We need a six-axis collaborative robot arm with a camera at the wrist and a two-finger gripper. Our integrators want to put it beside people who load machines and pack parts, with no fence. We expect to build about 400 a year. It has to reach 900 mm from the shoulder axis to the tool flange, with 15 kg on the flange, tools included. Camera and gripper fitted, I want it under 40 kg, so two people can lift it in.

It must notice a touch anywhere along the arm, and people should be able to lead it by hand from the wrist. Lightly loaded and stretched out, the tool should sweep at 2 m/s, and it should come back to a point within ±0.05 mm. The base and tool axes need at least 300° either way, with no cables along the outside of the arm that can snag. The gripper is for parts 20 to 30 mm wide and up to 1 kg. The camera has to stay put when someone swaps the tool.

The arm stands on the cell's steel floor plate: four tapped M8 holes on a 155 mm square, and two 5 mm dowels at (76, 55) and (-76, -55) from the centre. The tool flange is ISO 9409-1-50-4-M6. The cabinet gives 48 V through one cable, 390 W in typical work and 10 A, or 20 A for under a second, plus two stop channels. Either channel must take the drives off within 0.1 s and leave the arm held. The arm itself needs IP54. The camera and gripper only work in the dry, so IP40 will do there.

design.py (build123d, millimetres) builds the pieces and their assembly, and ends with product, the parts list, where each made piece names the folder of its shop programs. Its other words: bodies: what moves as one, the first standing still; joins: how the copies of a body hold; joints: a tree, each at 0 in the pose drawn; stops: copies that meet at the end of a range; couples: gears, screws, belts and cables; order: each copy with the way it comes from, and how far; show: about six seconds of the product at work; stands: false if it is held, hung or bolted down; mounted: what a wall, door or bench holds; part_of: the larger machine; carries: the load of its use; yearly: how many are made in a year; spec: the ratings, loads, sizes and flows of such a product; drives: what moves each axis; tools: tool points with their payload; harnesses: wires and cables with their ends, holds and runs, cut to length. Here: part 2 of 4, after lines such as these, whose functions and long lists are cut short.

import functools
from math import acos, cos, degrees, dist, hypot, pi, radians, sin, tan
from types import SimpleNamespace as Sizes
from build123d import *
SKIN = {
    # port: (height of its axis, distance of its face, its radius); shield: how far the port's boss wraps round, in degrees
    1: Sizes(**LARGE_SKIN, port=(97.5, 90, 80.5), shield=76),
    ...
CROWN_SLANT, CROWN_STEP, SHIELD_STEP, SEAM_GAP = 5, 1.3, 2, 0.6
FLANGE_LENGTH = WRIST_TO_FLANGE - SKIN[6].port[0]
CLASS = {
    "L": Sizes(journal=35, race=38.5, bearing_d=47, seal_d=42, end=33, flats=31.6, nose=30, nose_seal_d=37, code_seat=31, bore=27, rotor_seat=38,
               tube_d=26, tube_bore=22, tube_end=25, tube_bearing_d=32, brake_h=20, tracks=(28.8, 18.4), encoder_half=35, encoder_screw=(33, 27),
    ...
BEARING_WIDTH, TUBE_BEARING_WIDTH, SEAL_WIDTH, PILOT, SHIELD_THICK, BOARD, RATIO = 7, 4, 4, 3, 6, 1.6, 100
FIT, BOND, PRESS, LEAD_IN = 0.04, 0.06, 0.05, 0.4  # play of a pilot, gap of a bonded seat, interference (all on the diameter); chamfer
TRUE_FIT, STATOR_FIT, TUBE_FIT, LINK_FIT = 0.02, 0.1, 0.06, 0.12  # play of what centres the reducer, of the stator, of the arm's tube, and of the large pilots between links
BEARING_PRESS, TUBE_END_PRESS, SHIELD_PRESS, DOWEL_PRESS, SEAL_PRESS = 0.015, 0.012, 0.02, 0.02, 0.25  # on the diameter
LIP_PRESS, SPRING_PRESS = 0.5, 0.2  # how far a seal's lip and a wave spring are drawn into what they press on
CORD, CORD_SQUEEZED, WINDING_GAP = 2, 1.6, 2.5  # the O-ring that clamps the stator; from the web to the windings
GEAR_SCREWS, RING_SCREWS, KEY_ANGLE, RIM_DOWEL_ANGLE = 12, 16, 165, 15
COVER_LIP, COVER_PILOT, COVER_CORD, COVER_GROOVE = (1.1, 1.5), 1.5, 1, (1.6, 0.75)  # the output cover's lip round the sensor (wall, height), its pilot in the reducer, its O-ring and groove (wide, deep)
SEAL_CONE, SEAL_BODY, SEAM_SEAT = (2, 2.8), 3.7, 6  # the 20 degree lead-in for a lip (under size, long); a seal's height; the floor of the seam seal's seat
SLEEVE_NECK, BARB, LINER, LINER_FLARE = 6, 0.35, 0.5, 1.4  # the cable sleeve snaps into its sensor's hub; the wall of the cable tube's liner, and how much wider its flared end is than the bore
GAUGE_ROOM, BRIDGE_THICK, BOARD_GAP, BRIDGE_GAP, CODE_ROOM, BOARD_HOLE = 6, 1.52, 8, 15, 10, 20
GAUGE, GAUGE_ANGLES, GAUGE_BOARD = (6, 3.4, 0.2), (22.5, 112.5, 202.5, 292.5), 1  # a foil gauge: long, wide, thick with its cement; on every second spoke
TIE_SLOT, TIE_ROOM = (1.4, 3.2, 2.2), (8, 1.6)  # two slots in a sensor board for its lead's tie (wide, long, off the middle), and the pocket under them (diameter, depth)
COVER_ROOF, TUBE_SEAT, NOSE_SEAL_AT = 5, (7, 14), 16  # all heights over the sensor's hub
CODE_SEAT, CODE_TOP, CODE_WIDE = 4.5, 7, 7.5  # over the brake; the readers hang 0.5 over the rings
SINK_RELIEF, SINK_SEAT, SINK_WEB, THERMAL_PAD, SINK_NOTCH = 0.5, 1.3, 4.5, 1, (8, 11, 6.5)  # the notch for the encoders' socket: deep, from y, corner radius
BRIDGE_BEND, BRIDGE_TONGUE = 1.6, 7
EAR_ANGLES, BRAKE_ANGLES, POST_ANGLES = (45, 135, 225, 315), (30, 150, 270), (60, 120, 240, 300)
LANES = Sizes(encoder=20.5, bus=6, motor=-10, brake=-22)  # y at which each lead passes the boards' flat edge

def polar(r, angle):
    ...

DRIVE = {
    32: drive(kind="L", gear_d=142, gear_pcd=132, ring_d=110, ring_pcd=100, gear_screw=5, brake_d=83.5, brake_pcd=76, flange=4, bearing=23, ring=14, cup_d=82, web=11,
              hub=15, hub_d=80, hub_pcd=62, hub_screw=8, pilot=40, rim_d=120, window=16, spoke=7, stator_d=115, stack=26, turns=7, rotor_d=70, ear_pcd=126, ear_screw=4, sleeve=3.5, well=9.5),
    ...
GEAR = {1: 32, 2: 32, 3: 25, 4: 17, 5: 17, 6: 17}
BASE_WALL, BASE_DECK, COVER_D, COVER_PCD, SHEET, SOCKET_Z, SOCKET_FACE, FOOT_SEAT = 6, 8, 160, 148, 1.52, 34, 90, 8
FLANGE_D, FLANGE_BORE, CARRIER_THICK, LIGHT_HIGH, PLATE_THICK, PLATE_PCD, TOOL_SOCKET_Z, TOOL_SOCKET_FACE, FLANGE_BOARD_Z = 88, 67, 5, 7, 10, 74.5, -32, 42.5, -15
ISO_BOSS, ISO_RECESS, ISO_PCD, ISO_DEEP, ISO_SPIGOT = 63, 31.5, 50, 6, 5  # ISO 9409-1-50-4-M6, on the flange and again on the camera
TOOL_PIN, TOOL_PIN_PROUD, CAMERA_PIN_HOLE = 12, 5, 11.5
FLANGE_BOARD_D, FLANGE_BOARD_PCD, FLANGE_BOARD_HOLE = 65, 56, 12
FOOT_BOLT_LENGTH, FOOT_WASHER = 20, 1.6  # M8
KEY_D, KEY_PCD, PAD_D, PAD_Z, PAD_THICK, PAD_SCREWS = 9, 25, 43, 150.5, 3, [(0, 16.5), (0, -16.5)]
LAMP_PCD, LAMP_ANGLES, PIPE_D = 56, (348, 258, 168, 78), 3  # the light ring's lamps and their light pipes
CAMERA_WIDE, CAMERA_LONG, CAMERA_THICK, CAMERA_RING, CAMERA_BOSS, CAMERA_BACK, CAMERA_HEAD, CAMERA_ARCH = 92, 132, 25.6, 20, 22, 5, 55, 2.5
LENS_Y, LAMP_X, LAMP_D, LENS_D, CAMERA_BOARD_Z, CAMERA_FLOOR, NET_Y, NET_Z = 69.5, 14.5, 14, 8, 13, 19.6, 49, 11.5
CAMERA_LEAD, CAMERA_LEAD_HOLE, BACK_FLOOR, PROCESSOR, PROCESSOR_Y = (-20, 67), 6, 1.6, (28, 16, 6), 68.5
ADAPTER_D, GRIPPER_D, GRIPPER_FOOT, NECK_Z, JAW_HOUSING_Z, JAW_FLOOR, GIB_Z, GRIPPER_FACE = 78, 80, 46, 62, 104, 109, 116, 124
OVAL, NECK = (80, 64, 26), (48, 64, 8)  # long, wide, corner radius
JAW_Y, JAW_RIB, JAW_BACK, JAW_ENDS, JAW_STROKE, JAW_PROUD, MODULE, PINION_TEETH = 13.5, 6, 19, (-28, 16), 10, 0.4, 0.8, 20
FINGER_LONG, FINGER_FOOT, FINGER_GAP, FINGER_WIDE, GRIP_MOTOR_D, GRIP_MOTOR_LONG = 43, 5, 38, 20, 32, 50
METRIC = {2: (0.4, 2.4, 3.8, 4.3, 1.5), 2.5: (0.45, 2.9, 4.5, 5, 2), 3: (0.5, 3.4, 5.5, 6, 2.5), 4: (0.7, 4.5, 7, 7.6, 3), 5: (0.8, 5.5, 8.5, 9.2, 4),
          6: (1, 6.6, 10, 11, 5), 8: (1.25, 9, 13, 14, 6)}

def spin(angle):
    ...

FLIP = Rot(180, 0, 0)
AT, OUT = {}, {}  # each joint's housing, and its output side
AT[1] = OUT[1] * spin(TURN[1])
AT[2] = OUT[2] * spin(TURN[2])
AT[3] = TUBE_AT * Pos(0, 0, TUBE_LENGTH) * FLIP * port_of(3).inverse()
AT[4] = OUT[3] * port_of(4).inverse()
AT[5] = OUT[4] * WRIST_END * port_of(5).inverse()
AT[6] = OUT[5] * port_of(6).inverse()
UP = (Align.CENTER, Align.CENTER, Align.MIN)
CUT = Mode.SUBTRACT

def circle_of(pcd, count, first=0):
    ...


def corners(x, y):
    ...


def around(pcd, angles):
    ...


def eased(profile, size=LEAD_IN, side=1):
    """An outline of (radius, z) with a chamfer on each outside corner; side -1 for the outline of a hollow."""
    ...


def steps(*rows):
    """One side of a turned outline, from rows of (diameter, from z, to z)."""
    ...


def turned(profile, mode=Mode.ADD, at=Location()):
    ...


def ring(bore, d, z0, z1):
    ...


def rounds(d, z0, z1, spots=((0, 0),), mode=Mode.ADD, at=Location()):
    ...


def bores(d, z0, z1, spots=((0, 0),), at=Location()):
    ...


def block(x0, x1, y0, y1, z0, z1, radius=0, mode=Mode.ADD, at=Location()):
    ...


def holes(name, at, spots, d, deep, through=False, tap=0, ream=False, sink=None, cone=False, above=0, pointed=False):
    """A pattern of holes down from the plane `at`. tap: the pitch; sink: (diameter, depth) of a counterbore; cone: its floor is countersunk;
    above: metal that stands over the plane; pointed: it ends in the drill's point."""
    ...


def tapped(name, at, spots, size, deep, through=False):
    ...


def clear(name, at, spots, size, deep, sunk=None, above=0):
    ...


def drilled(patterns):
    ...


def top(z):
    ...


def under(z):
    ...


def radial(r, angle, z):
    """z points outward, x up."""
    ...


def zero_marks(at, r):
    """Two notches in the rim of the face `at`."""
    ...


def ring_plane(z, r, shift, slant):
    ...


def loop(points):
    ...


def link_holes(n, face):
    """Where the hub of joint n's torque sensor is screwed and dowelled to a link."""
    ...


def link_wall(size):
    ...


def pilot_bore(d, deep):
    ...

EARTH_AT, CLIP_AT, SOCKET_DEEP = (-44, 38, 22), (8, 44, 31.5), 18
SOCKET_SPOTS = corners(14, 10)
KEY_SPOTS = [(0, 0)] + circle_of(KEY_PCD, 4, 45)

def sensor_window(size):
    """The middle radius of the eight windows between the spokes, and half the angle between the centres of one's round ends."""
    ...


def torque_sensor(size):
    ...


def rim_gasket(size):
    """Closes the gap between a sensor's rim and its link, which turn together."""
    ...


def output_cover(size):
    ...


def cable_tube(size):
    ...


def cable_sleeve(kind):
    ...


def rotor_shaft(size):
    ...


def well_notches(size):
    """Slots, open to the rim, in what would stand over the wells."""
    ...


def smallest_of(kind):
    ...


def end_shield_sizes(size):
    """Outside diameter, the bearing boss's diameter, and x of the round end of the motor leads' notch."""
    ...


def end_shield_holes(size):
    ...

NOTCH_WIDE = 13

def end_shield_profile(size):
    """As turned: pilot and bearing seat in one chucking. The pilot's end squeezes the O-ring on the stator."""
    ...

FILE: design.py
def end_shield(size):
    d, (outside, boss, notch) = DRIVE[size], end_shield_sizes(size)
    with BuildPart() as part:
        turned(end_shield_profile(size))
        turned(steps((d.stator_d - 2 * CORD, d.stack_top, d.sleeve_top), (boss, d.sleeve_top, d.stack_top)), CUT)
        block(d.sleeve_r, outside, -outside, outside, d.stack_top, d.brake_z, mode=CUT)
        with BuildSketch(Plane.XY.offset(d.stack_top)):
            with Locations((notch + 15, LANES.motor)):
                SlotCenterToCenter(30, NOTCH_WIDE)
        extrude(amount=d.brake_z - d.stack_top, mode=CUT)
        extrude(top(d.sleeve_top) * well_notches(size), SHIELD_THICK, dir=(0, 0, 1), mode=CUT)
        drilled(end_shield_holes(size))
    return part.part


def encoder_spots(kind):
    return corners(*CLASS[kind].encoder_screw)[1:]


def heat_sink_outline(kind):
    c, (deep, low, corner) = CLASS[kind], SINK_NOTCH
    with BuildSketch() as plan:
        Circle(c.post_pcd / 2 + 5.5)
        with Locations((c.board_flat + 30, 0)):
            Rectangle(60, 120, mode=CUT)
        with Locations((c.board_flat - deep + 30, low + 30)):
            RectangleRounded(60, 60, corner, mode=CUT)
    return plan.sketch


def heat_sink_relief(kind):
    """The diameter of the recess over the encoder board, which lies on its three screwed corners."""
    return round(2 * hypot(*CLASS[kind].encoder_screw) - 4)


def heat_sink_holes(kind):
    c = CLASS[kind]
    return [clear("posts", top(SINK_WEB), around(c.post_pcd, POST_ANGLES), c.post, SINK_WEB), tapped("encoder board", top(SINK_WEB), encoder_spots(kind), 2.5, SINK_WEB, True),
            tapped("drive board", top(BOARD_GAP), around(c.spacer_pcd, c.spacer_angles), 3, BOARD_GAP, True)]


def heat_sink(kind):
    """Takes the inverter's heat through four posts to the end shield and the casting; carries both boards, and the bearing of the cable tube's free end."""
    c, table = CLASS[kind], BOARD_GAP - THERMAL_PAD
    with BuildPart() as part:
        extrude(heat_sink_outline(kind), SINK_WEB, dir=(0, 0, 1))
        block(*c.table, SINK_WEB, table, 2)
        rounds(6, SINK_WEB, BOARD_GAP, around(c.spacer_pcd, c.spacer_angles))
        bores(heat_sink_relief(kind), 0, SINK_RELIEF)
        bores(c.tube_bearing_d - BEARING_PRESS, SINK_SEAT, table)
        bores(c.tube_bearing_d - 2, 0, SINK_SEAT)
        extrude(well_notches(smallest_of(kind)), BOARD_GAP, dir=(0, 0, 1), mode=CUT)
        drilled(heat_sink_holes(kind))
    return part.part


def side_tie(kind):
    """Where the harness from the port is tied to the cable bridge's arm, which stays clear of the wells."""
    return CLASS[kind].board_flat + 7, LANES.bus + {"L": 6, "S": 2.3}[kind]


def bridge_arms(kind):
    """(x at which its bend starts, y, way) of the arm for the harness on the axis, and of that for the one from the port."""
    return [(x - way * (BRIDGE_BEND + BRIDGE_THICK / 2), y + 5, way) for (x, y), way in (((0, 0), -1), (side_tie(kind), 1))]


def bridge_blank(kind, beyond=0):
    ends = around(CLASS[kind].spacer_pcd, CLASS[kind].spacer_angles[:2])
    with BuildPart() as part:
        with BuildSketch():
            with Locations((ends[0][0], 0)):
                SlotCenterToCenter(2 * ends[0][1], 7, rotation=90)
        extrude(amount=BRIDGE_THICK)
        for x, y, way in bridge_arms(kind):
            block(ends[0][0], x + way * beyond, y - 2, y + 2, 0, BRIDGE_THICK)
        bores(3.4, 0, BRIDGE_THICK, ends)
    return part.part


def cable_bridge(kind):
    blank = bridge_blank(kind)
    with BuildPart() as part:
        add(blank)
        for x, y, way in bridge_arms(kind):  # each arm ends in a tongue, bent down, to which the harness is tied
            section = Plane((x, y, BRIDGE_THICK / 2), (0, 1, 0), (way, 0, 0)) * Face.make_rect(4, BRIDGE_THICK)
            fold = Axis((x, y, -BRIDGE_BEND), (0, way, 0))
            revolve(section, fold, 90)
            extrude(section.rotate(fold, 90), BRIDGE_TONGUE, dir=(0, 0, -1))
    return part.part


def drive_board(kind):
    c = CLASS[kind]
    with BuildPart() as part:
        rounds(c.board_d, 0, BOARD)
        block(c.board_flat, 60, -60, 60, 0, BOARD, mode=CUT)
        extrude(well_notches(smallest_of(kind)), BOARD, dir=(0, 0, 1), mode=CUT)
        bores(BOARD_HOLE, 0, BOARD)
        bores(3.2, 0, BOARD, around(c.spacer_pcd, c.spacer_angles))
    return part.part


def encoder_board(kind):
    c = CLASS[kind]
    with BuildPart() as part:
        block(-c.board_flat, c.board_flat, -c.encoder_half, c.encoder_half, 0, BOARD, 2)
        bores(c.tube_end + 1, 0, BOARD)
        bores(2.7, 0, BOARD, encoder_spots(kind))
    return part.part


def sensor_board(kind):
    c, (wide, long, aside) = CLASS[kind], TIE_SLOT
    with BuildPart() as part:
        rounds(c.gauge_d, 0, GAUGE_BOARD)
        bores(c.tube_d + 3, 0, GAUGE_BOARD)
        with BuildSketch():
            with Locations([(-(c.tube_d + 3) / 2, y) for y in (aside, -aside)]):
                SlotOverall(2 * long, wide)
        extrude(amount=GAUGE_BOARD, mode=CUT)
        bores(2.7, 0, GAUGE_BOARD, circle_of(c.gauge_pcd, 2, 135))
    return part.part


def make_torque_sensor_32():
    return torque_sensor(32)


def make_torque_sensor_25():
    return torque_sensor(25)


def make_torque_sensor_17():
    return torque_sensor(17)


def make_cable_tube_32():
    return cable_tube(32)


def make_cable_tube_25():
    return cable_tube(25)


def make_cable_tube_17():
    return cable_tube(17)


def make_output_cover_32():
    return output_cover(32)


def make_output_cover_25():
    return output_cover(25)


def make_output_cover_17():
    return output_cover(17)


def make_rim_gasket_32():
    return rim_gasket(32)


def make_rim_gasket_25():
    return rim_gasket(25)


def make_rim_gasket_17():
    return rim_gasket(17)


def make_rotor_shaft_32():
    return rotor_shaft(32)


def make_rotor_shaft_25():
    return rotor_shaft(25)


def make_rotor_shaft_17():
    return rotor_shaft(17)


def make_end_shield_32():
    return end_shield(32)


def make_end_shield_25():
    return end_shield(25)


def make_end_shield_17():
    return end_shield(17)


def make_heat_sink_l():
    return heat_sink("L")


def make_heat_sink_s():
    return heat_sink("S")


def make_cable_sleeve_l():
    return cable_sleeve("L")


def make_cable_sleeve_s():
    return cable_sleeve("S")


def make_cable_bridge_l():
    return cable_bridge("L")


def make_cable_bridge_s():
    return cable_bridge("S")


def make_drive_board_l():
    return drive_board("L")


def make_drive_board_s():
    return drive_board("S")


def make_encoder_board_l():
    return encoder_board("L")


def make_encoder_board_s():
    return encoder_board("S")


def make_sensor_board_l():
    return sensor_board("L")


def make_sensor_board_s():
    return sensor_board("S")


# ---------------------------------------------------------------- flange unit, in the frame of J6's output
PLATE_SPOTS = around(PLATE_PCD, [45 + 90 * k + way * 12 for k in range(4) for way in (-1, 1)])
FLANGE_DOWEL = (0, PLATE_PCD / 2)  # one at each end of the body clocks the tool plate to the axis
FLANGE_BOARD_SPOTS = around(FLANGE_BOARD_PCD, (45, 135, 270))
TOOL_SOCKETS = [radial(TOOL_SOCKET_FACE, angle, TOOL_SOCKET_Z) for angle in (180, 0)]
# A flat on each socket's thread lies in a D-shaped hole, and sets its key so that an angled plug's lead leaves along -x of these frames
SOCKET_KEYS = [seat * spin(angle) for seat, angle in zip(TOOL_SOCKETS, (-125, 90))]
SOCKET_D, SOCKET_KEY, SOCKET_PLAY, SOCKET_WALL, SOCKET_COLLAR, SOCKET_NUT, SOCKET_SEAT = 10, 4.5, 0.1, 8, 2, 2.5, (21, 7.5, 3.5)  # the seat inside: wide, past the socket's axis, corner radius
CAMERA_SCREWS = [(ISO_PCD / 2, 0), (-ISO_PCD / 2, 0)]  # in the tool's frame, at the bottom of two of the camera's pin holes
PLATE_Z, LIGHT_SEAT, PLATE_ROOM, CARRIER_D = PLATE_THICK - FLANGE_LENGTH, FLANGE_D - 5, (41, 4), 2 * SKIN[6].barrel[0][1] - 3
LIGHT_PIPES = [radial(LIGHT_SEAT / 2, angle, -CARRIER_THICK - 4) for angle in LAMP_ANGLES]


def carrier_profile():
    d, wall = DRIVE[17], link_wall(17)
    return eased(steps((d.hub_d, -wall, -CARRIER_THICK - 2), (FLANGE_BORE - LINK_FIT, -CARRIER_THICK - 2, -CARRIER_THICK), (CARRIER_D, -CARRIER_THICK, 0), (d.pilot, 0, -wall)))


def carrier_holes():
    return link_holes(6, top(0)) + [tapped("plate screws", top(0), PLATE_SPOTS, 4, CARRIER_THICK, True), tapped("board spacers", top(0), FLANGE_BOARD_SPOTS, 3, CARRIER_THICK + 2, True),
                                     holes("body's dowel", top(0), [FLANGE_DOWEL], 3 - DOWEL_PRESS, CARRIER_THICK, True, ream=True)]


def make_flange_carrier():
    with BuildPart() as part:
        turned(carrier_profile())
        zero_marks(top(0), CARRIER_D / 2)
        drilled(carrier_holes())
    return part.part


def light_ring_profile():
    return [(LIGHT_SEAT / 2 + 2.2, 0), (FLANGE_D / 2 + 3.5, 0), (FLANGE_D / 2 + 0.8, 0.2 - LIGHT_HIGH), (LIGHT_SEAT / 2 + 0.3, 0.2 - LIGHT_HIGH)]


def make_light_ring():
    with BuildPart() as part:
        turned(light_ring_profile())
    return part.part


def flange_body_profile():
    step = -CARRIER_THICK - LIGHT_HIGH
    return eased(steps((FLANGE_D, PLATE_Z, step), (LIGHT_SEAT, step, -CARRIER_THICK), (FLANGE_BORE, -CARRIER_THICK, PLATE_Z)))


def flange_body_holes():
    windows = [holes("light pipe", at, [(0, 0)], PIPE_D, 8.5, True) for at in LIGHT_PIPES]
    along = [clear("plate screws", top(-CARRIER_THICK), PLATE_SPOTS, 4, -CARRIER_THICK - PLATE_Z), holes("carrier's dowel", top(-CARRIER_THICK), [FLANGE_DOWEL], 3, 6.5, ream=True)]
    return Sizes(along=along, plate=[holes("plate's dowel", Pos(*FLANGE_DOWEL) * under(PLATE_Z), [(0, 0)], 3 - DOWEL_PRESS, 7, ream=True)], windows=windows)


SOCKET_FLAT = 18


def socket_section(play=0):
    with BuildSketch() as plan:
        Circle(SOCKET_D / 2 + play)
        with Locations((-SOCKET_KEY - play - 1, 0)):
            Rectangle(2, SOCKET_D, mode=CUT)
        fillet([v for v in plan.vertices() if v.X < 0], 1.7)
    return plan.sketch


def make_flange_body():
    found, seat, (wide, past, corner) = flange_body_holes(), TOOL_SOCKET_FACE - SOCKET_WALL, SOCKET_SEAT
    with BuildPart() as part:
        turned(flange_body_profile())
        for at in TOOL_SOCKETS:
            block(-SOCKET_FLAT / 2, SOCKET_FLAT / 2, -20, 20, 0, 5, mode=CUT, at=at)
        for angle, key in zip((180, 0), SOCKET_KEYS):
            block(seat - 12, seat, -wide / 2, wide / 2, PLATE_Z, TOOL_SOCKET_Z + past, corner, CUT, spin(angle))
            extrude(key * socket_section(SOCKET_PLAY), -SOCKET_WALL, mode=CUT)
        drilled(found.along + found.plate + found.windows)
    return part.part


def tool_plate_profile():
    face, floor = -FLANGE_LENGTH, PLATE_Z + 2 - PLATE_ROOM[1]
    return eased([(0, face + ISO_DEEP), *steps((ISO_RECESS, face + ISO_DEEP, face), (ISO_BOSS, face, face + 2), (FLANGE_D, face + 2, PLATE_Z), (FLANGE_BORE - LINK_FIT, PLATE_Z, PLATE_Z + 2),
                                        (PLATE_ROOM[0], PLATE_Z + 2, floor)), (0, floor)], 0.6)


def tool_plate_holes():
    face = under(-FLANGE_LENGTH)
    return [tapped("tool screws", face, circle_of(ISO_PCD, 4, 45), 6, PLATE_THICK + 2, True), holes("tool pin", face, [(-ISO_PCD / 2, 0)], 6, 7, ream=True),
            tapped("camera screws", face * spin(90), CAMERA_SCREWS, 3, 6.5), clear("plate screws", face * top(-2), PLATE_SPOTS, 4, PLATE_THICK - 2, 4)]


PLATE_DOWEL = holes("body's dowel", top(PLATE_Z), [FLANGE_DOWEL], 3, 5.5, ream=True, above=2)


def make_tool_plate():
    with BuildPart() as part:
        turned(tool_plate_profile())
        drilled(tool_plate_holes() + [PLATE_DOWEL])
    return part.part


def make_flange_board():
    with BuildPart() as part:
        rounds(FLANGE_BOARD_D, 0, BOARD)
        bores(FLANGE_BOARD_HOLE, 0, BOARD)
        bores(3.2, 0, BOARD, [(x, -y) for x, y in FLANGE_BOARD_SPOTS])
    return part.part


def make_button_pad():
    crown = ring_plane(SKIN[6].crown[0] - PAD_Z + 1, 0, 0, CROWN_SLANT)
    with BuildPart() as part:
        rounds(PAD_D, 0, PAD_THICK)
        bores(PAD_D - 3, 0, PAD_THICK - 0.7)
        rounds(9, 0, PAD_THICK, PAD_SCREWS)
        for x, y in KEY_SPOTS:
            turned([(0, PAD_THICK), (KEY_D / 2, PAD_THICK), (KEY_D / 2 - 0.2, 12), (0, 12)], at=Pos(x, y))
        split(bisect_by=crown, keep=Keep.BOTTOM)
        bores(5.5, 0, PAD_THICK, PAD_SCREWS)
    return part.part


def make_button_board():
    with BuildPart() as part:
        rounds(PAD_D + 1, 0, BOARD)
        bores(2.4, 0, BOARD, PAD_SCREWS)
    return part.part


# ---------------------------------------------------------------- camera, in the tool's frame
CAMERA_END = CAMERA_LONG - CAMERA_WIDE / 2
CAMERA_LEAN = 10.5  # of the sides, which run from the ring toward the head
FRONT_SCREWS = [(way * x, y) for way in (1, -1) for x, y in ((28, 62.5), (25, 76.5))]
BACK_SCREWS = [(32.5, 59), (-32.5, 59), (0, 82), (27, -27), (-27, -27)]
CAMERA_POSTS = [(21, 59.5), (-21, 59.5)]
NET_AT = spin(180 - CAMERA_LEAN) * Pos(CAMERA_WIDE / 2, -(NET_Y - 8), NET_Z) * Rot(0, 90, 0)


def camera_outline(inset=0, low=None, corner=8):
    """The camera seen from the front, inset all round; with `low`, only what lies above that y."""
    r, high = CAMERA_WIDE / 2 - inset, CAMERA_END - inset
    x, y = polar(r, CAMERA_LEAN)
    wide = lambda at: x - (at - y) * tan(radians(CAMERA_LEAN))
    with BuildSketch() as plan:
        with BuildLine():
            start, shoulder = y if low is None else low, high - CAMERA_ARCH
            for way in (1, -1):
                Line((way * wide(start), start), (way * wide(shoulder), shoulder))
            ThreePointArc((wide(shoulder), shoulder), (0, high), (-wide(shoulder), shoulder))
            if low is None:
                ThreePointArc((-x, y), (0, -r), (x, y))
            else:
                Line((-wide(low), low), (wide(low), low))
        make_face()
        fillet([v for v in plan.vertices() if v.Y > y + 1], corner)
    return plan.sketch


def camera_pockets():
    """(outline, z of the mouth, z of the floor) of the front plate's recess, the electronics' room and its deeper part in the head."""
    step = CAMERA_RING - 1.5
    return [(camera_outline(3.5, CAMERA_HEAD + 2.5, 3.5), CAMERA_THICK, CAMERA_THICK - 1.5), (camera_outline(6.5, 41, 5.5), CAMERA_BACK, step), (camera_outline(6.5, 51, 5.5), step, CAMERA_FLOOR)]


def camera_holes():
    front = top(CAMERA_THICK - 1.5)
    wall = CAMERA_THICK - 1.5 - CAMERA_FLOOR
    return Sizes(front=[clear("tool screws", top(CAMERA_BOSS), circle_of(ISO_PCD, 4, 45), 6, CAMERA_BOSS), holes("tool pin", top(CAMERA_BOSS), circle_of(ISO_PCD, 4), 6, CAMERA_PIN_HOLE, ream=True),
                        clear("camera screws", top(CAMERA_BOSS - CAMERA_PIN_HOLE), CAMERA_SCREWS, 3, CAMERA_BOSS - CAMERA_PIN_HOLE),
                        holes("lamps", front, [(LAMP_X, LENS_Y), (-LAMP_X, LENS_Y)], LAMP_D, wall, True), holes("lens", front, [(0, LENS_Y)], LENS_D + 0.5, wall, True),
                        tapped("front screws", front, FRONT_SCREWS, 2, wall + 1), tapped("board posts", front, CAMERA_POSTS, 3, wall, True)],
                 back=[tapped("back screws", under(CAMERA_BACK), [(x, -y) for x, y in BACK_SCREWS], 2, 6),
                       holes("camera's pin", under(0), [(0, -ISO_PCD / 2)], 6 - DOWEL_PRESS, TOOL_PIN - TOOL_PIN_PROUD + 1, ream=True)],
                 side=[holes("network socket", NET_AT, [(0, 0)], 8, 8, True, tap=1)])


CAMERA_BEVEL = 1.5


def make_camera_housing():
    rise, found = CAMERA_THICK - CAMERA_RING, camera_holes()
    with BuildPart() as part:
        for thick in (CAMERA_THICK, CAMERA_RING):
            with BuildPart() as layer:
                extrude(top(CAMERA_BACK) * camera_outline(), thick - CAMERA_BACK, dir=(0, 0, 1))
                chamfer(layer.edges().group_by(Axis.Z)[-1], CAMERA_BEVEL)
                if thick == CAMERA_THICK:
                    split(bisect_by=Plane((0, CAMERA_HEAD - rise, CAMERA_RING), z_dir=(0, 1, -1)))
        for outline, mouth, floor in camera_pockets():
            extrude(top(mouth) * outline, floor - mouth, dir=(0, 0, 1), mode=CUT)
        rounds(ISO_BOSS, 0, CAMERA_BOSS)  # carries the flange's face through the camera
        turned(eased([(0, 1), *steps((ISO_RECESS - FIT, 1, -ISO_SPIGOT)), (0, -ISO_SPIGOT)]))  # centres it in the flange
        turned(pilot_bore(ISO_RECESS, ISO_DEEP), CUT, top(CAMERA_BOSS))
        drilled(found.front + found.back + found.side)
    return part.part


def make_camera_front():
    with BuildPart() as part:
        extrude(camera_outline(3.8, CAMERA_HEAD + 2.8, 3.3), 1, dir=(0, 0, 1))
        bores(LAMP_D - 0.8, 0, 1, [(LAMP_X, LENS_Y), (-LAMP_X, LENS_Y)])
        bores(LENS_D + 0.5, 0, 1, [(0, LENS_Y)])
        bores(2.4, 0, 1, FRONT_SCREWS)
    return part.part


def camera_back_holes():
    return [clear("back screws", under(0), [(x, -y) for x, y in BACK_SCREWS], 2, CAMERA_BACK, 2), holes("lead", Pos(*CAMERA_LEAD) * under(0), [(0, 0)], CAMERA_LEAD_HOLE, BACK_FLOOR, True)]


def make_camera_back():
    with BuildPart() as part:
        extrude(camera_outline(), CAMERA_BACK, dir=(0, 0, 1))
        chamfer(part.edges().group_by(Axis.Z)[0], CAMERA_BEVEL)
        extrude(top(BACK_FLOOR) * camera_pockets()[1][0], CAMERA_BACK, dir=(0, 0, 1), mode=CUT)
        bores(ISO_BOSS + 0.4, 0, CAMERA_BACK)
        drilled(camera_back_holes())
    return part.part


def make_camera_board():
    with BuildPart() as part:
        extrude(camera_outline(7.3, 45, 5), BOARD, dir=(0, 0, 1))
        block(-40, -17, 40, 54, 0, BOARD, 2, CUT)
        bores(3.2, 0, BOARD, CAMERA_POSTS)
    return part.part


# ---------------------------------------------------------------- gripper, in the tool's frame
FOOT_SCREWS, GIB_SCREWS, CENTRE_SCREWS, MOTOR_SCREWS = corners(29.5, 15.5), corners(15.5, 26), [(30, 0), (-30, 0)], [(13.5, 0), (-13.5, 0)]
FINGER_SCREWS, FINGER_PIN, STOP_PIN = [(-24, JAW_Y), (-14, JAW_Y)], (-19, JAW_Y), (9, 14.5)
PITCH_R, SLIDE, ADAPTER_GRIP = MODULE * PINION_TEETH / 2, 0.05, 8
CENTRE_PINS, GUSSET = [(21.5, 0), (-21.5, 0)], (11, 8, 5)  # the gussets on the foot: long and high, wide, radius of their blend
# The motor's lead comes down an open slot with the motor, and a grommet closes the slot; a clip on the foot takes its pull
GRIP_SLOT, GRIP_SLOT_LONG = 7, 24
GRIP_LEAD_AT, GRIP_CLIP_AT = radial(NECK[0] / 2, 180, JAW_HOUSING_Z - GRIP_SLOT_LONG), radial(GRIPPER_D / 2, 180, GRIPPER_FOOT + 6)


def adapter_profile():
    tip = CAMERA_BOSS - ISO_SPIGOT
    return eased(steps((ISO_RECESS - FIT, tip, CAMERA_BOSS), (ADAPTER_D, CAMERA_BOSS, GRIPPER_FOOT), (GRIP_MOTOR_D + 8 - FIT, GRIPPER_FOOT, GRIPPER_FOOT + 2), (25, GRIPPER_FOOT + 2, tip)))


def adapter_holes():
    face, thick = top(GRIPPER_FOOT), GRIPPER_FOOT - CAMERA_BOSS
    return [clear("tool screws", face, circle_of(ISO_PCD, 4, 45), 6, thick, thick - ADAPTER_GRIP, 2), holes("tool pin", face, [(0, ISO_PCD / 2)], 6 - DOWEL_PRESS, thick, True, ream=True),
            tapped("foot screws", face, FOOT_SCREWS, 5, 10)]


def make_gripper_adapter():
    with BuildPart() as part:
        turned(adapter_profile())
        drilled(adapter_holes())
    return part.part


def gripper_body_holes():
    return Sizes(front=[clear("foot screws", top(NECK_Z), FOOT_SCREWS, 5, NECK_Z - GRIPPER_FOOT, 3), tapped("gib screws", top(JAW_HOUSING_Z), GIB_SCREWS, 4, 11)],
                 side=[tapped("cable clip", GRIP_CLIP_AT, [(0, 0)], 3, 6)])


def gusset_plan():
    long, wide, blend = GUSSET
    with BuildSketch() as plan:
        RectangleRounded(*NECK)
        Rectangle(NECK[0] + 2 * long, wide)
        fillet([v for v in plan.vertices() if abs(v.Y) < wide and abs(v.X) < NECK[0] / 2 + 1], blend)
    return plan.sketch


def make_gripper_body():
    found = gripper_body_holes()
    with BuildPart() as part:
        extrude(top(NECK_Z) * gusset_plan(), GUSSET[0], dir=(0, 0, 1))
        for way in (1, -1):
            split(bisect_by=Plane((way * (NECK[0] / 2 + GUSSET[0]), 0, NECK_Z), z_dir=(-way, 0, -1)))
        rounds(GRIPPER_D, GRIPPER_FOOT, NECK_Z)
        block(-NECK[0] / 2, NECK[0] / 2, -NECK[1] / 2, NECK[1] / 2, NECK_Z, JAW_HOUSING_Z, NECK[2])
        turned(pilot_bore(GRIP_MOTOR_D + 8, JAW_HOUSING_Z - GRIPPER_FOOT), CUT, under(GRIPPER_FOOT))
        with BuildSketch(Plane(GRIP_LEAD_AT * Pos(GRIP_SLOT_LONG, 0))):
            SlotCenterToCenter(2 * GRIP_SLOT_LONG, GRIP_SLOT)
        extrude(amount=-5, mode=CUT)
        drilled(found.front + found.side)
    return part.part


def oval(z0, z1):
    block(-OVAL[0] / 2, OVAL[0] / 2, -OVAL[1] / 2, OVAL[1] / 2, z0, z1, OVAL[2])


CHANNEL = (PITCH_R - MODULE - 0.5, JAW_BACK + SLIDE)


def jaw_housing_holes():
    face, thick = top(GIB_Z), GIB_Z - JAW_HOUSING_Z
    return [clear("gib screws", face, GIB_SCREWS, 4, thick), tapped("centre screws", face, CENTRE_SCREWS, 4, thick, True), clear("motor screws", face, MOTOR_SCREWS, 3, thick, 7),
            holes("pinion", face, [(0, 0)], 12, thick, True, ream=True, sink=(2 * PITCH_R + 2.5, GIB_Z - JAW_FLOOR)),
            holes("stop pins", top(JAW_FLOOR), corners(*STOP_PIN)[::2], 3 - DOWEL_PRESS, JAW_FLOOR - JAW_HOUSING_Z, True, ream=True),
            holes("centre plate's dowels", face, CENTRE_PINS, 3 - DOWEL_PRESS, thick, True, ream=True)]


def make_jaw_housing():
    with BuildPart() as part:
        oval(JAW_HOUSING_Z, GIB_Z)
        for angle in (0, 180):
            block(-50, 50, *CHANNEL, JAW_FLOOR, GIB_Z, mode=CUT, at=spin(angle))
        drilled(jaw_housing_holes())
    return part.part


COVER_BEVEL, COVER_SINK = 2.5, 4
# A jaw runs between its channel's wall and the dowelled centre plate; the gib only holds it down, and stands off by more than its screws' play.
GIB_EDGE, CENTRE_EDGE = JAW_Y + JAW_RIB / 2 + 0.35, JAW_Y - JAW_RIB / 2 - SLIDE
CENTRE_DOWEL = holes("dowel", under(GIB_Z), CENTRE_PINS[:1], 3, 5.5, ream=True)
CENTRE_SLOT = Sizes(at=CENTRE_PINS[1], long=4, wide=CENTRE_DOWEL.d + FIT, deep=CENTRE_DOWEL.deep)  # the second dowel only keeps the plate from turning


def cover_holes(spots):
    return [clear("screws", top(GRIPPER_FACE), spots, 4, GRIPPER_FACE - GIB_Z, COVER_SINK)]


def cover_strip(y0, y1, spots, *below):
    with BuildPart() as part:
        oval(GIB_Z, GRIPPER_FACE)
        chamfer(part.edges().group_by(Axis.Z)[-1], COVER_BEVEL)
        block(-50, 50, y0, y1, GIB_Z, GRIPPER_FACE, mode=Mode.INTERSECT)
        drilled([*cover_holes(spots), *below])
    return part.part


def make_jaw_gib():
    return cover_strip(GIB_EDGE, 50, GIB_SCREWS[:2])


def make_centre_plate():
    with BuildPart() as part:
        add(cover_strip(-CENTRE_EDGE, CENTRE_EDGE, CENTRE_SCREWS, CENTRE_DOWEL))
        with BuildSketch(Plane.XY.offset(GIB_Z)):
            with Locations(CENTRE_SLOT.at):
                SlotOverall(CENTRE_SLOT.long, CENTRE_SLOT.wide)
        extrude(amount=CENTRE_SLOT.deep, mode=CUT)
    return part.part


def jaw_holes():
    face = top(GRIPPER_FACE + JAW_PROUD)
    return [tapped("finger screws", face, FINGER_SCREWS + [(-4, JAW_Y)], 3, 7), holes("finger pins", face, [FINGER_PIN, (-9, JAW_Y)], 2.5 - DOWEL_PRESS, 5.5, ream=True)]


RACK_GAPS, BACKLASH, STOP_SLOT = range(-5, 3), 0.08, 3.4


def make_jaw():
    flank = tan(radians(20))
    gap = lambda y: pi * MODULE / 4 + BACKLASH / 2 - (y - PITCH_R) * flank
    tip, root = PITCH_R - MODULE, PITCH_R + 1.25 * MODULE
    with BuildPart() as part:
        block(*JAW_ENDS, tip, JAW_BACK, JAW_FLOOR + SLIDE, GIB_Z - SLIDE)
        block(*JAW_ENDS, JAW_Y - JAW_RIB / 2, JAW_Y + JAW_RIB / 2, GIB_Z - SLIDE, GRIPPER_FACE + JAW_PROUD)
        with BuildSketch(Plane.XY.offset(JAW_FLOOR)):  # the rack
            with Locations(*[(k * pi * MODULE, 0) for k in RACK_GAPS]):
                Polygon((-gap(tip), tip), (gap(tip), tip), (gap(root), root), (-gap(root), root), align=None)
        extrude(amount=GIB_Z - JAW_FLOOR, mode=CUT)
        with BuildSketch(Plane.XY.offset(JAW_FLOOR)):  # the stop pin's slot
            with Locations((STOP_PIN[0] - JAW_STROKE / 2, STOP_PIN[1])):
                SlotOverall(JAW_STROKE + 3, STOP_SLOT)
        extrude(amount=3.5, mode=CUT)
        drilled(jaw_holes())
    return part.part


PINION_Z, PINION_SQUARE = (JAW_FLOOR + 0.5, GIB_Z - 0.5), 4.97  # tight on the motor's 5 mm square

def make_pinion():
    base, root, tip = PITCH_R * cos(radians(20)), PITCH_R - 1.25 * MODULE, PITCH_R + MODULE
    involute = lambda r: degrees(tan(acos(base / r)) - acos(base / r))
    half = lambda r: 90 / PINION_TEETH - degrees(BACKLASH / 2 / PITCH_R) + involute(PITCH_R) - involute(max(r, base))
    with BuildPart() as part:
        with BuildSketch(Plane.XY.offset(PINION_Z[0])):
            with BuildLine():
                for k in range(PINION_TEETH):
                    mid, after = 360 * k / PINION_TEETH, 360 * (k + 1) / PINION_TEETH
                    for way in (-1, 1):
                        Line(polar(root, mid + way * half(root)), polar(base, mid + way * half(base)))
                        Spline(*[polar(r, mid + way * half(r)) for r in (base, PITCH_R, PITCH_R + MODULE / 2, tip)])
                    ThreePointArc(polar(tip, mid - half(tip)), polar(tip, mid), polar(tip, mid + half(tip)))
                    ThreePointArc(polar(root, mid + half(root)), polar(root, (mid + after) / 2), polar(root, after - half(root)))
            make_face()
            Rectangle(PINION_SQUARE, PINION_SQUARE, mode=CUT)
        extrude(amount=PINION_Z[1] - PINION_Z[0])
    return part.part


FINGER_Z, FINGER_BEVEL = GRIPPER_FACE + JAW_PROUD, 2


def finger_levels():
    """(outline, z of its top) of the finger's foot, stem and tip."""
    back, face, half = JAW_ENDS[0], -FINGER_GAP / 2, FINGER_WIDE / 2
    plans = [[(back, -half), (face + 3, -half), (-10, half - 1), (-10, JAW_Y + 4.5), (back, JAW_Y + 4.5)], [(back, -half), (face + 3, -half), (face + 3, half), (back, half)],
             [(face - 6.5, -half), (face, -half), (face, half), (face - 6.5, half)]]
    levels = []
    for points, high in zip(plans, (FINGER_FOOT, FINGER_LONG * 0.45, FINGER_LONG)):
        with BuildSketch() as plan:
            Polygon(*points, align=None)
            fillet(plan.vertices(), 1.5)
        levels.append((plan.sketch, FINGER_Z + high))
    return levels


def finger_holes():
    return [clear("finger screws", under(FINGER_Z), [(x, -y) for x, y in FINGER_SCREWS], 3, FINGER_FOOT),
            holes("finger pin", under(FINGER_Z), [(FINGER_PIN[0], -FINGER_PIN[1])], 2.5, FINGER_FOOT, True, ream=True)]


def make_finger():
    stem, shoulder = finger_levels()[1]
    with BuildPart() as part:
        for outline, high in finger_levels():
            extrude(top(FINGER_Z) * outline, high - FINGER_Z, dir=(0, 0, 1))
        with BuildSketch(Plane.XZ):
            with Locations(*[(corner.X, shoulder) for corner in (stem.bounding_box().min, stem.bounding_box().max)]):
                RegularPolygon(FINGER_BEVEL, 4)
        extrude(amount=FINGER_WIDE, both=True, mode=CUT)
        drilled(finger_holes())
    return part.part


# ---------------------------------------------------------------- bought parts
def hexagon(flats, z0, z1, mode=Mode.ADD):
    with BuildSketch(Plane.XY.offset(z0)) as plan:
        RegularPolygon(flats / 2, 6, major_radius=False)
    extrude(plan.sketch, z1 - z0, mode=mode)


def double_d(d, flats, z0, z1):
    with BuildSketch(Plane.XY.offset(z0)) as plan:
        Circle(d / 2)
        Rectangle(d, flats, mode=Mode.INTERSECT)
    extrude(plan.sketch, z1 - z0, mode=CUT)


def cap_screw(size, length):
    head, key = METRIC[size][2] / 2, METRIC[size][4]
    with BuildPart() as part:
        turned([(0, -length), (size / 2, -length), (size / 2, 0), (head, 0), (head, size * 0.9), (head - size * 0.1, size), (0, size)])
        hexagon(key, size * 0.45, size, CUT)
    return part.part


def button_screw(size, length):
    with BuildPart() as part:
        turned([(0, -length), (size / 2, -length), (size / 2, 0), *[(r * size, z * size) for r, z in ((0.95, 0), (0.95, 0.08), (0.86, 0.22), (0.42, 0.55), (0, 0.55))]])
        hexagon((size + 1) / 2, size * 0.2, size, CUT)
    return part.part


def sunk_screw(size, length):
    with BuildPart() as part:
        turned([(0, -length), (size / 2, -length), (size / 2, -0.62 * size), (1.12 * size, 0), (0, 0)])
        hexagon((size + 1) / 2, -0.38 * size, 0, CUT)
    return part.part


def plain(*profile):
    with BuildPart() as part:
        turned(list(profile))
    return part.part


def dowel(d, length):
    return plain(*eased([(0, 0), (d / 2, 0), (d / 2, length), (0, length)], 0.3))


def spacer_sizes(length):
    """The longest is the large heat sinks' post, and stout to carry their heat."""
    if length == CLASS["L"].brake_h + CODE_ROOM:
        return Sizes(thread=CLASS["L"].post, flats=8, stud=SHIELD_THICK, floor=length - 8, metal="aluminium", grams=4.5)
    return Sizes(thread=3, flats=5, stud=min(6, length - 1), floor=max(length - 6, 0.4), metal="brass", grams=round(length / 7, 1))


def spacer(length):
    s = spacer_sizes(length)
    with BuildPart() as part:
        hexagon(s.flats, 0, length)
        rounds(s.thread, -s.stud, 0)
        bores(s.thread, s.floor, length)
    return part.part


def ball_ring(d, race, width):
    """One ring of a ball bearing, from its seat d to the parting, with the balls drawn as part of the inner one."""
    r, ball = race / 2 + 0.04 * (d > race), width / 4
    return plain(*eased([(r, 0), (r, ball), (r + ball - 0.05, width / 2), (r, width - ball), (r, width), *steps((d, width, 0))], 0.3))


def bearing_inner_ring(kind):
    return ball_ring(CLASS[kind].journal, CLASS[kind].race, BEARING_WIDTH)


def bearing_outer_ring(kind):
    return ball_ring(CLASS[kind].bearing_d, CLASS[kind].race, BEARING_WIDTH)


def tube_bearing_ring(kind, outer):
    c = CLASS[kind]
    return ball_ring(c.tube_bearing_d if outer else c.tube_end, c.tube_end + 2.2, TUBE_BEARING_WIDTH)


def raceway(d, gap):
    """The parting between the crossed roller bearing's rings, with the rollers drawn as part of the inner one."""
    r, z = d.ring_d / 2 + 1 + gap, d.race_top - d.bearing / 2
    deep = d.gear_screw * 0.9
    return [(r, z - deep), (r + deep, z), (r, z + deep)]


def flexspline(size):
    d = DRIVE[size]
    r, rim, lid = d.cup_d / 2, d.flange_bore / 2, d.gear_z + d.flange
    with BuildPart() as part:
        turned([(rim, d.gear_z), *steps((d.gear_d - TRUE_FIT, d.gear_z, lid)), (r + 0.6, lid), (r, lid + 0.6), (r, d.race_top + 1), (r + 0.4, d.race_top + 1.5),
                (r + 0.4, d.gear_top - 0.5), (r - 0.6, d.gear_top - 0.5), (r - 0.6, lid + 0.3), (r + 0.3, lid - 0.6), (rim, lid - 0.6)])
        bores(METRIC[d.gear_screw][1], d.gear_z, lid, circle_of(d.gear_pcd, GEAR_SCREWS))
    return part.part


def roller_outer_ring(size):
    d = DRIVE[size]
    way, low = raceway(d, 0.04), d.gear_z + d.flange
    with BuildPart() as part:
        turned([(way[0][0], low), *way, (way[0][0], d.race_top), (d.gear_d / 2, d.race_top), (d.gear_d / 2, low)])
        bores(METRIC[d.gear_screw][1], low, d.race_top, around(d.gear_pcd, d.wells))
        bores(d.cover_screw, low, low + 3 * d.cover_screw, around(d.gear_pcd, d.cover_angles))
    return part.part


def roller_inner_ring(size):
    d = DRIVE[size]
    way, low = raceway(d, 0), d.gear_z + d.flange + 1
    return plain((way[0][0], low), *way, (way[0][0], d.race_top + 1), (d.cup_d / 2 + 1.5, d.race_top + 1), (d.cup_d / 2 + 1.5, low))


def circular_spline(size):
    d = DRIVE[size]
    with BuildPart() as part:
        ring(d.cup_d + 0.9, d.ring_d - TRUE_FIT, d.race_top + 1, d.gear_top)
        bores(d.gear_screw, d.race_top + 1, d.gear_top, circle_of(d.ring_pcd, RING_SCREWS))
    return part.part


def wave_generator(size):
    d = DRIVE[size]
    r, low, high = d.cup_d / 2 - 0.65, d.race_top + 1.5, d.gear_top - 0.5
    with BuildPart() as part:
        turned([(0, d.cam_z), (d.end / 2 + 3, d.cam_z), (d.end / 2 + 3, low), (r, low), (r, high), (r - 1, high), (r - 1, high - 1), (r - 4, high - 1), (r - 4, high), (0, high)])
        double_d(d.end + TRUE_FIT, d.flats + BOND, d.cam_z, high)
        turned(pilot_bore(d.end + TRUE_FIT, high - d.cam_stop), CUT, top(high))
    return part.part


def circlip(kind):
    groove, _, thick, breadth, _ = CLASS[kind].clip
    eyes = [(groove / 2 + breadth * 0.7, y) for y in (3.2, -3.2)]
    with BuildPart() as part:
        rounds(groove + 1.5 * breadth, -thick, 0, [(-breadth / 4, 0)])
        rounds(4.4, -thick, 0, eyes)
        bores(groove, -thick, 0)
        bores(2, -thick, 0, eyes)
        block(0, groove, -1.2, 1.2, -thick, 0, mode=CUT)
    return part.part


def stator(size):
    d = DRIVE[size]
    with BuildPart() as part:
        ring(d.rotor_d + 1, d.stator_d - STATOR_FIT, d.stack_z, d.stack_top)
        turned(eased(steps((d.stator_d - 6, d.stack_z - d.turns, d.sleeve_top - 1), (d.rotor_d + 6, d.sleeve_top - 1, d.stack_z - d.turns)), 1))
        bores(3 + FIT, d.stack_z, d.stack_top, [d.key_at])
    return part.part


def o_ring(mean_d, cord):
    with BuildPart() as part:
        Torus(mean_d / 2, cord / 2)
    return part.part


def stator_ring(size):
    return o_ring(DRIVE[size].stator_d - CORD, CORD)


def cover_ring(size):
    return o_ring(DRIVE[size].cord_d, COVER_CORD)


def rotor(size):
    d = DRIVE[size]
    with BuildPart() as part:
        ring(d.rotor_seat + BOND, d.rotor_d, d.stack_z, d.stack_top)
        if d.rotor_d - d.rotor_seat > 25:
            turned(steps((d.rotor_d - 16, d.stack_z + 5, d.sleeve_top), (d.rotor_seat + 6, d.sleeve_top, d.stack_z + 5)), CUT)
    return part.part


def brake_body(size):
    c = DRIVE[size]
    spots = around(c.brake_pcd, BRAKE_ANGLES)
    with BuildPart() as part:
        ring(c.end + 7, c.brake_d, 0, c.brake_h - 4.5)
        ring(c.end + 7, c.brake_d, c.brake_h - 2, c.brake_h)
        rounds(5.4, 1, c.brake_h - 1, spots)
        bores(3.4, 0, c.brake_h, spots)
    return part.part


def brake_disc(size):
    c = DRIVE[size]
    with BuildPart() as part:
        rounds(c.brake_pcd - 7, c.brake_h - 4.4, c.brake_h - 2.1)
        rounds(c.end + 5, c.brake_h - 8, c.brake_h - 1)
        double_d(c.end + BOND, c.flats + BOND, 0, c.brake_h)
    return part.part


def motor_code_ring(kind):
    c = CLASS[kind]
    track = 2 * c.tracks[0]
    return plain(*eased(steps((track - 1.5, 1, 4), (track + CODE_WIDE, 4, CODE_TOP), (track - CODE_WIDE, CODE_TOP, 4), (c.code_seat + BOND, 4, 1)), 0.3))


def output_code_ring(kind):
    c = CLASS[kind]
    return plain(*eased(steps((2 * c.tracks[1] + CODE_WIDE, CODE_SEAT, CODE_TOP), (c.tube_end + FIT, CODE_TOP, CODE_SEAT)), 0.2))


def strain_gauge():
    with BuildPart() as part:
        Box(*GAUGE, align=UP)
    return part.part


def gauge_jumper(size):
    """From three pads at the sensor board's edge down to a gauge's tabs."""
    (long, wide, thick), edge = GAUGE, DRIVE[size].gauge_d / 2
    tabs = sensor_window(size)[0] - long / 2
    lower = [(edge - 2.5, GAUGE_BOARD), (edge + 0.1, GAUGE_BOARD), (tabs + 0.2, thick), (tabs + 1.5, thick)]
    with BuildPart() as part:
        with BuildSketch(Plane.XZ):
            Polygon(*lower, *[(r, z + thick) for r, z in lower[::-1]], align=None)
        extrude(amount=wide / 2, both=True)
    return part.part


def tube_liner(size):
    """Its flared end is shut in under the cable tube."""
    d = DRIVE[size]
    outside, foot, end = d.tube_bore - 0.2, d.hub + TUBE_SEAT[0] - LINER - 0.1, d.tube_top + 1
    return plain(*steps((d.tube_bore + LINER_FLARE, foot, foot + LINER), (outside, foot + LINER, end), (outside - 2 * LINER, end, foot)))


def thermal_pad(kind):
    x0, x1, _, y = CLASS[kind].table
    with BuildPart() as part:
        block(x0, x1, y - CLASS[kind].pad_long, y, BOARD_GAP - THERMAL_PAD, BOARD_GAP + SPRING_PRESS, 2)
    return part.part


def lip_seal(shaft, seat):
    """Its open side, which faces the grease or the weather, lies at z 0; the lip is bevelled on both sides."""
    r, out, back = shaft / 2 - LIP_PRESS, (seat + SEAL_PRESS) / 2, SEAL_BODY
    return plain((out - 1, 0), (out - 0.3, 0), (out, 0.3), (out, back - 0.3), (out - 0.3, back), (r + 1.3, back), (r, 1.2), (r, 0.9), (r + 0.7, 0.2), (r + 1.4, 0.2), (r + 2, back - 1), (out - 1, back - 1))


def shaft_seal(kind):
    return lip_seal(CLASS[kind].journal, CLASS[kind].seal_d)


def nose_seal(kind):
    return lip_seal(CLASS[kind].nose, CLASS[kind].nose_seal_d)


def seam_seal(size):
    return lip_seal(DRIVE[size].land_d, DRIVE[size].seam_d)


def wave_spring(kind, room=1):
    """It presses harder than the reducer thrusts (215 N and 60 N), so the front bearing stays on its shoulder."""
    waves, thick, *_ = CLASS[kind].preload
    rise, outer = room + SPRING_PRESS - thick, CLASS[kind].bearing_d / 2 - 0.15
    edges = [loop([(*polar(r, a), rise * (1 + cos(radians(waves * a))) / 2 - SPRING_PRESS / 2) for a in range(0, 360, 60 // waves)]) for r in (outer - 2.6, outer)]
    with BuildPart() as part:
        add(Solid.extrude(Face.make_surface_from_curves(*edges).face(), (0, 0, thick)))
    return part.part


def light_pipe():
    """Its mirror face lies over the lamp, and turns the light out into the ring."""
    mirror_at = (LAMP_PCD - LIGHT_SEAT) / 2
    with BuildPart() as part:
        rounds(PIPE_D - BOND, mirror_at - PIPE_D / 2 + 0.2, -0.1)
        split(bisect_by=Plane((0, 0, mirror_at), z_dir=(-1, 0, 1)))
    return part.part


def base_connector():
    with BuildPart() as part:
        block(-17, 17, -15, 15, 0, 3, 3)
        rounds(19, -SOCKET_DEEP, 0)
        turned(eased([(0, 3), (12.5, 3), (12.5, 31), (0, 31)], 3))
        turned(eased([(0, 0), (11, 0), (11, 24), (12, 24), (12, 28), (11.5, 28), (11.5, 42), (9.5, 42), (9.5, 32), (0, 32)]), at=top(18) * Rot(90, 0, 0))
        bores(3.4, 0, 3, SOCKET_SPOTS)
    return part.part


M8_MOUTH, M8_GRIP, PLUG_AXIS, PLUG_TAIL = 5, 6.5, 17, 26  # M8 x 1 to IEC 61076-2-104: a socket's height, and the thread that a plug takes; the angled plug's lead


def tool_socket():
    """Comes from inside; its collar carries its seal."""
    with BuildPart() as part:
        extrude(top(-SOCKET_WALL) * socket_section(), SOCKET_WALL + M8_MOUTH, dir=(0, 0, 1))
        rounds(SOCKET_D + 3, -SOCKET_WALL - SOCKET_COLLAR, -SOCKET_WALL)
        bores(8, M8_MOUTH - M8_GRIP - 0.5, M8_MOUTH)
    return part.part


def socket_nut():
    with BuildPart() as part:
        hexagon(13, 0, SOCKET_NUT)
        bores(SOCKET_D, 0, SOCKET_NUT)
    return part.part


def network_socket():
    with BuildPart() as part:
        rounds(8, -9, 2 + M8_GRIP)
        hexagon(10, 0, 2)
    return part.part


def m8_plug():
    """Angled; its lead leaves along -x."""
    with BuildPart() as part:
        turned(eased([(0, M8_MOUTH - M8_GRIP), *steps((8, M8_MOUTH - M8_GRIP, M8_MOUTH), (11, M8_MOUTH, 11), (10, 11, PLUG_AXIS + 5.5)), (0, PLUG_AXIS + 5.5)]))
        turned([(0, 0), (4.5, 0), (4.5, 18), (3.2, PLUG_TAIL), (0, PLUG_TAIL)], at=top(PLUG_AXIS) * Rot(0, -90, 0))
    return part.part


def cable_clip():
    """Its origin is under the post that it's screwed to."""
    eye = Pos(-CLIP_AT[0], 0, SOCKET_Z - CLIP_AT[2]) * Rot(90, 0, 0)
    with BuildPart() as part:
        block(-CLIP_AT[0], 4, -4, 4, -1.5, 0)
        rounds(7.4, -4, 4, at=eye)
        bores(5, -4, 4, at=eye)
        bores(3.2, -1.5, 0)
    return part.part


def tie_mount():
    """Its origin is under the post that it's screwed to; the ties go round the bar beyond its slot."""
    with BuildPart() as part:
        block(-CLIP_AT[0] - 1.2, 4, -4, 4, -1.5, 0)
        block(1.2 - CLIP_AT[0], -4, -2.5, 2.5, -1.5, 0, mode=CUT)
        bores(3.2, -1.5, 0)
    return part.part


def grommet(hole, wall, bore):
    return plain(*steps((hole + 3, -1.5, 0), (hole, 0, wall), (hole + 3, wall, wall + 1.5), (bore, wall + 1.5, -1.5)))


FLANGE_LEADS = [(2.4, (0, 0)), (1.7, (3, 0))]  # the flange grommet's holes for the bus and the CAN pair


def flange_grommet():
    with BuildPart() as part:
        add(grommet(FLANGE_BOARD_HOLE, BOARD, FLANGE_LEADS[0][0]))
        bores(FLANGE_LEADS[1][0], -2, BOARD + 2, [FLANGE_LEADS[1][1]])
    return part.part


def slot_grommet(wall=4.7, bore=4.8):
    with BuildPart() as part:
        for wide, z0, z1 in ((GRIP_SLOT + 3, 0, 1), (GRIP_SLOT, -wall, 0), (GRIP_SLOT + 3, -wall - 1, -wall)):
            rounds(wide, z0, z1)
            block(0, GRIP_SLOT_LONG, -wide / 2, wide / 2, z0, z1)
        bores(bore, -wall - 1, 1)
    return part.part


def vision_processor():
    with BuildPart() as part:
        Box(*PROCESSOR, align=UP)
    return part.part


def camera_module():
    with BuildPart() as part:
        block(-5.5, 5.5, -5.5, 5.5, 0, 4.5)
        rounds(LENS_D, 4.5, 10)
        bores(LENS_D - 3, 9.3, 10)
    return part.part


def grip_motor():
    with BuildPart() as part:
        ring(7.06, GRIP_MOTOR_D, JAW_HOUSING_Z - GRIP_MOTOR_LONG, JAW_HOUSING_Z)
        ring(7.06, 12 - FIT, JAW_HOUSING_Z - 1, JAW_HOUSING_Z + 3)
        rounds(10, JAW_HOUSING_Z - GRIP_MOTOR_LONG, JAW_HOUSING_Z - 12)
        bores(3, JAW_HOUSING_Z - 6, JAW_HOUSING_Z, MOTOR_SCREWS)
    return part.part


def grip_motor_shaft():
    with BuildPart() as part:
        rounds(7, JAW_HOUSING_Z - 11.9, PINION_Z[0])
        block(-2.5, 2.5, -2.5, 2.5, *PINION_Z, 0.5)
    return part.part


# ---------------------------------------------------------------- where each copy stands, and the order of assembly
# Every screw in metal is set with medium thread locker, which also seals the through holes; those of the drives, links and fingers are class 12.9.
# The ring screws bear on the casting, and are tightened to 6.5 Nm (M5), 3.3 Nm (M4) and 1.4 Nm (M3); the rigid ring is bedded in flange sealant.
# Rotors and strain gauges are bonded for good. Wave generators, front bearings and code rings sit in a retaining compound that a puller frees.
PLACES, JOINS, PARTS = {}, [], {}
LINKS = ["base", "shoulder", "upper arm", "elbow", "forearm", "wrist", "flange"]
BODIES = {link: [] for link in LINKS}
HOUSING_LINK = {1: "shoulder", 2: "upper arm", 3: "upper arm", 4: "elbow", 5: "forearm", 6: "wrist"}
OUTPUT_LINK = {1: "base", 2: "shoulder", 3: "elbow", 4: "forearm", 5: "wrist", 6: "flange"}
SCREW_LENGTHS = {32: (20, 45, 20, 14, 12), 25: (16, 35, 14, 14, 12), 17: (12, 30, 12, 12, 10)}  # link, joint, ring, end shield and cover screws
MOUNT = Pos(0, 0, FOOT_BOLT_LENGTH - FOOT_SEAT - FOOT_WASHER)  # the face of the cell's floor plate, which the foot bolts go into


def point(at, *xyz):
    return [round(v, 3) for v in (MOUNT * at * Pos(*xyz)).position]


def heading(at, *xyz):
    return [round(v, 6) for v in ((at * Pos(*(xyz or (0, 0, 1)))).position - at.position).normalized()]


def copy_of(piece, body, at):
    PLACES.setdefault(piece, []).append(MOUNT * at)
    BODIES.setdefault(body, []).append(f"{piece}-{len(PLACES[piece])}")
    return BODIES[body][-1]


def step(order, names, at, travel):
    """One step of the order: the copies come in down the z axis of `at`."""
    order.append({"put": names, "from": heading(at), "travel": travel} if order else {"put": names})


def put(order, piece, body, at, travel=60, spots=None, way=None, **joins):
    names = [copy_of(piece, body, at * Pos(x, y)) for x, y in spots or [(0, 0)]]
    step(order, names, at if way is None else way, travel)
    JOINS.extend([name, other, how] for how, other in joins.items() for name in names)
    return names[0]


def put_group(order, name, group, at, travel):
    order.append({"group": name, "steps": group})
    step(order, ["@" + name], at, travel)


def fit_sensor(order, n, link):
    """Joint n's torque sensor, which stays on `link` when the joint is taken off."""
    size, at, output, p = GEAR[n], AT[n], OUTPUT_LINK[n], PARTS[n]
    d, group, gauges = DRIVE[size], [], []
    put(order, "Dowel 3x10", output, at * Pos(0, d.hub_pcd / 2, -6), press=link)
    sensor = put(group, f"Torque sensor {size}", output, at)
    put(group, "Dowel 3x10", output, at * spin(RIM_DOWEL_ANGLE) * Pos(d.gear_pcd / 2, 0, d.hub - 6), press=sensor)
    for angle in GAUGE_ANGLES:  # cured and sealed on the bench; each sensor is calibrated under dead weights
        gauges.append(put(group, "Strain gauge", output, at * spin(angle) * Pos(sensor_window(size)[0], 0, d.hub), 20, glue=sensor))
    put(group, f"Cable sleeve {d.kind}", output, at * top(-PILOT), way=at * FLIP, snap=sensor)
    put(group, f"Rim gasket {size}", output, at, way=at * FLIP, glue=sensor)  # self-adhesive
    put_group(order, f"J{n} sensor", group, at, 40)
    put(order, f"Screw M{d.hub_screw}x{SCREW_LENGTHS[size][0]}", output, at * top(d.hub - d.hub_screw - 0.5), spots=circle_of(d.hub_pcd, 8, 22.5))
    p.gauge = put(order, f"Sensor board {d.kind}", output, at * top(d.hub))
    put(order, "Screw M2.5x6", output, at * top(d.hub + GAUGE_BOARD), spots=circle_of(d.gauge_pcd, 2, 135))
    jumpers = [copy_of(f"Gauge jumper {size}", output, at * spin(angle) * top(d.hub)) for angle in GAUGE_ANGLES]
    step(order, jumpers, at, 20)
    JOINS.extend([jumper, other, "solder"] for jumper, gauge in zip(jumpers, gauges) for other in (gauge, p.gauge))


def fit_reducer(order, n, shaft):
    """The wave generator goes on the shaft, dry and in view, and gets its circlip. Its oval cam can't pass the flexspline's round diaphragm,
    so the greased gear is pushed over it toothed end first, while the shaft is turned slowly."""
    size, at, fixed, output, turning, p = GEAR[n], AT[n], HOUSING_LINK[n], OUTPUT_LINK[n], f"J{n} rotor", PARTS[n]
    d, mouth = DRIVE[size], at * FLIP
    p.cam = put(order, f"Wave generator {size}", turning, at, 80, way=mouth, glue=shaft)
    put(order, f"Circlip {d.kind}", turning, at * top(d.cam_z) * spin(90), 80, way=mouth, snap=shaft)
    p.flexspline = copy_of(f"Flexspline {size}", output, at)
    step(order, [p.flexspline, copy_of(f"Output bearing outer ring {size}", output, at), copy_of(f"Output bearing inner ring {size}", fixed, at),
                 copy_of(f"Circular spline {size}", fixed, at)], mouth, 80)
    put(order, f"Screw M{d.gear_screw}x{SCREW_LENGTHS[size][2]}", fixed, at * top(d.web_top - d.ring_sink), 260, circle_of(d.ring_pcd, RING_SCREWS))


def close_reducer(order, n):
    """The rest of the grease, and the cover, which its tube guides over the shaft's nose."""
    size, at, output, p = GEAR[n], AT[n], OUTPUT_LINK[n], PARTS[n]
    d, mouth, tube, group = DRIVE[size], at * FLIP, [], []
    cover = put(group, f"Output cover {size}", output, at)
    p.tube = put(tube, f"Cable tube {size}", output, at, press=cover)
    put(tube, f"Tube liner {size}", output, at, 150, way=mouth)
    put_group(group, f"J{n} cable tube", tube, at, 30)
    put(group, f"Nose seal {d.kind}", output, at * under(d.hub + NOSE_SEAL_AT + SEAL_BODY), 150, way=at, press=cover)
    put(group, f"Cover ring {size}", output, at * top(d.gear_z - COVER_GROOVE[1] / 2), 160)
    put_group(order, f"J{n} cover", group, mouth, 180)
    put(order, f"Screw M{d.cover_screw}x{SCREW_LENGTHS[size][4]}", output, at * under(d.hub + d.cover_screw + 0.3), spots=around(d.gear_pcd, d.cover_angles))
    put(order, f"Seam seal {size}", HOUSING_LINK[n], at * top(SEAM_SEAT - SEAL_BODY), way=mouth, press=p.housing)  # its lip is greased
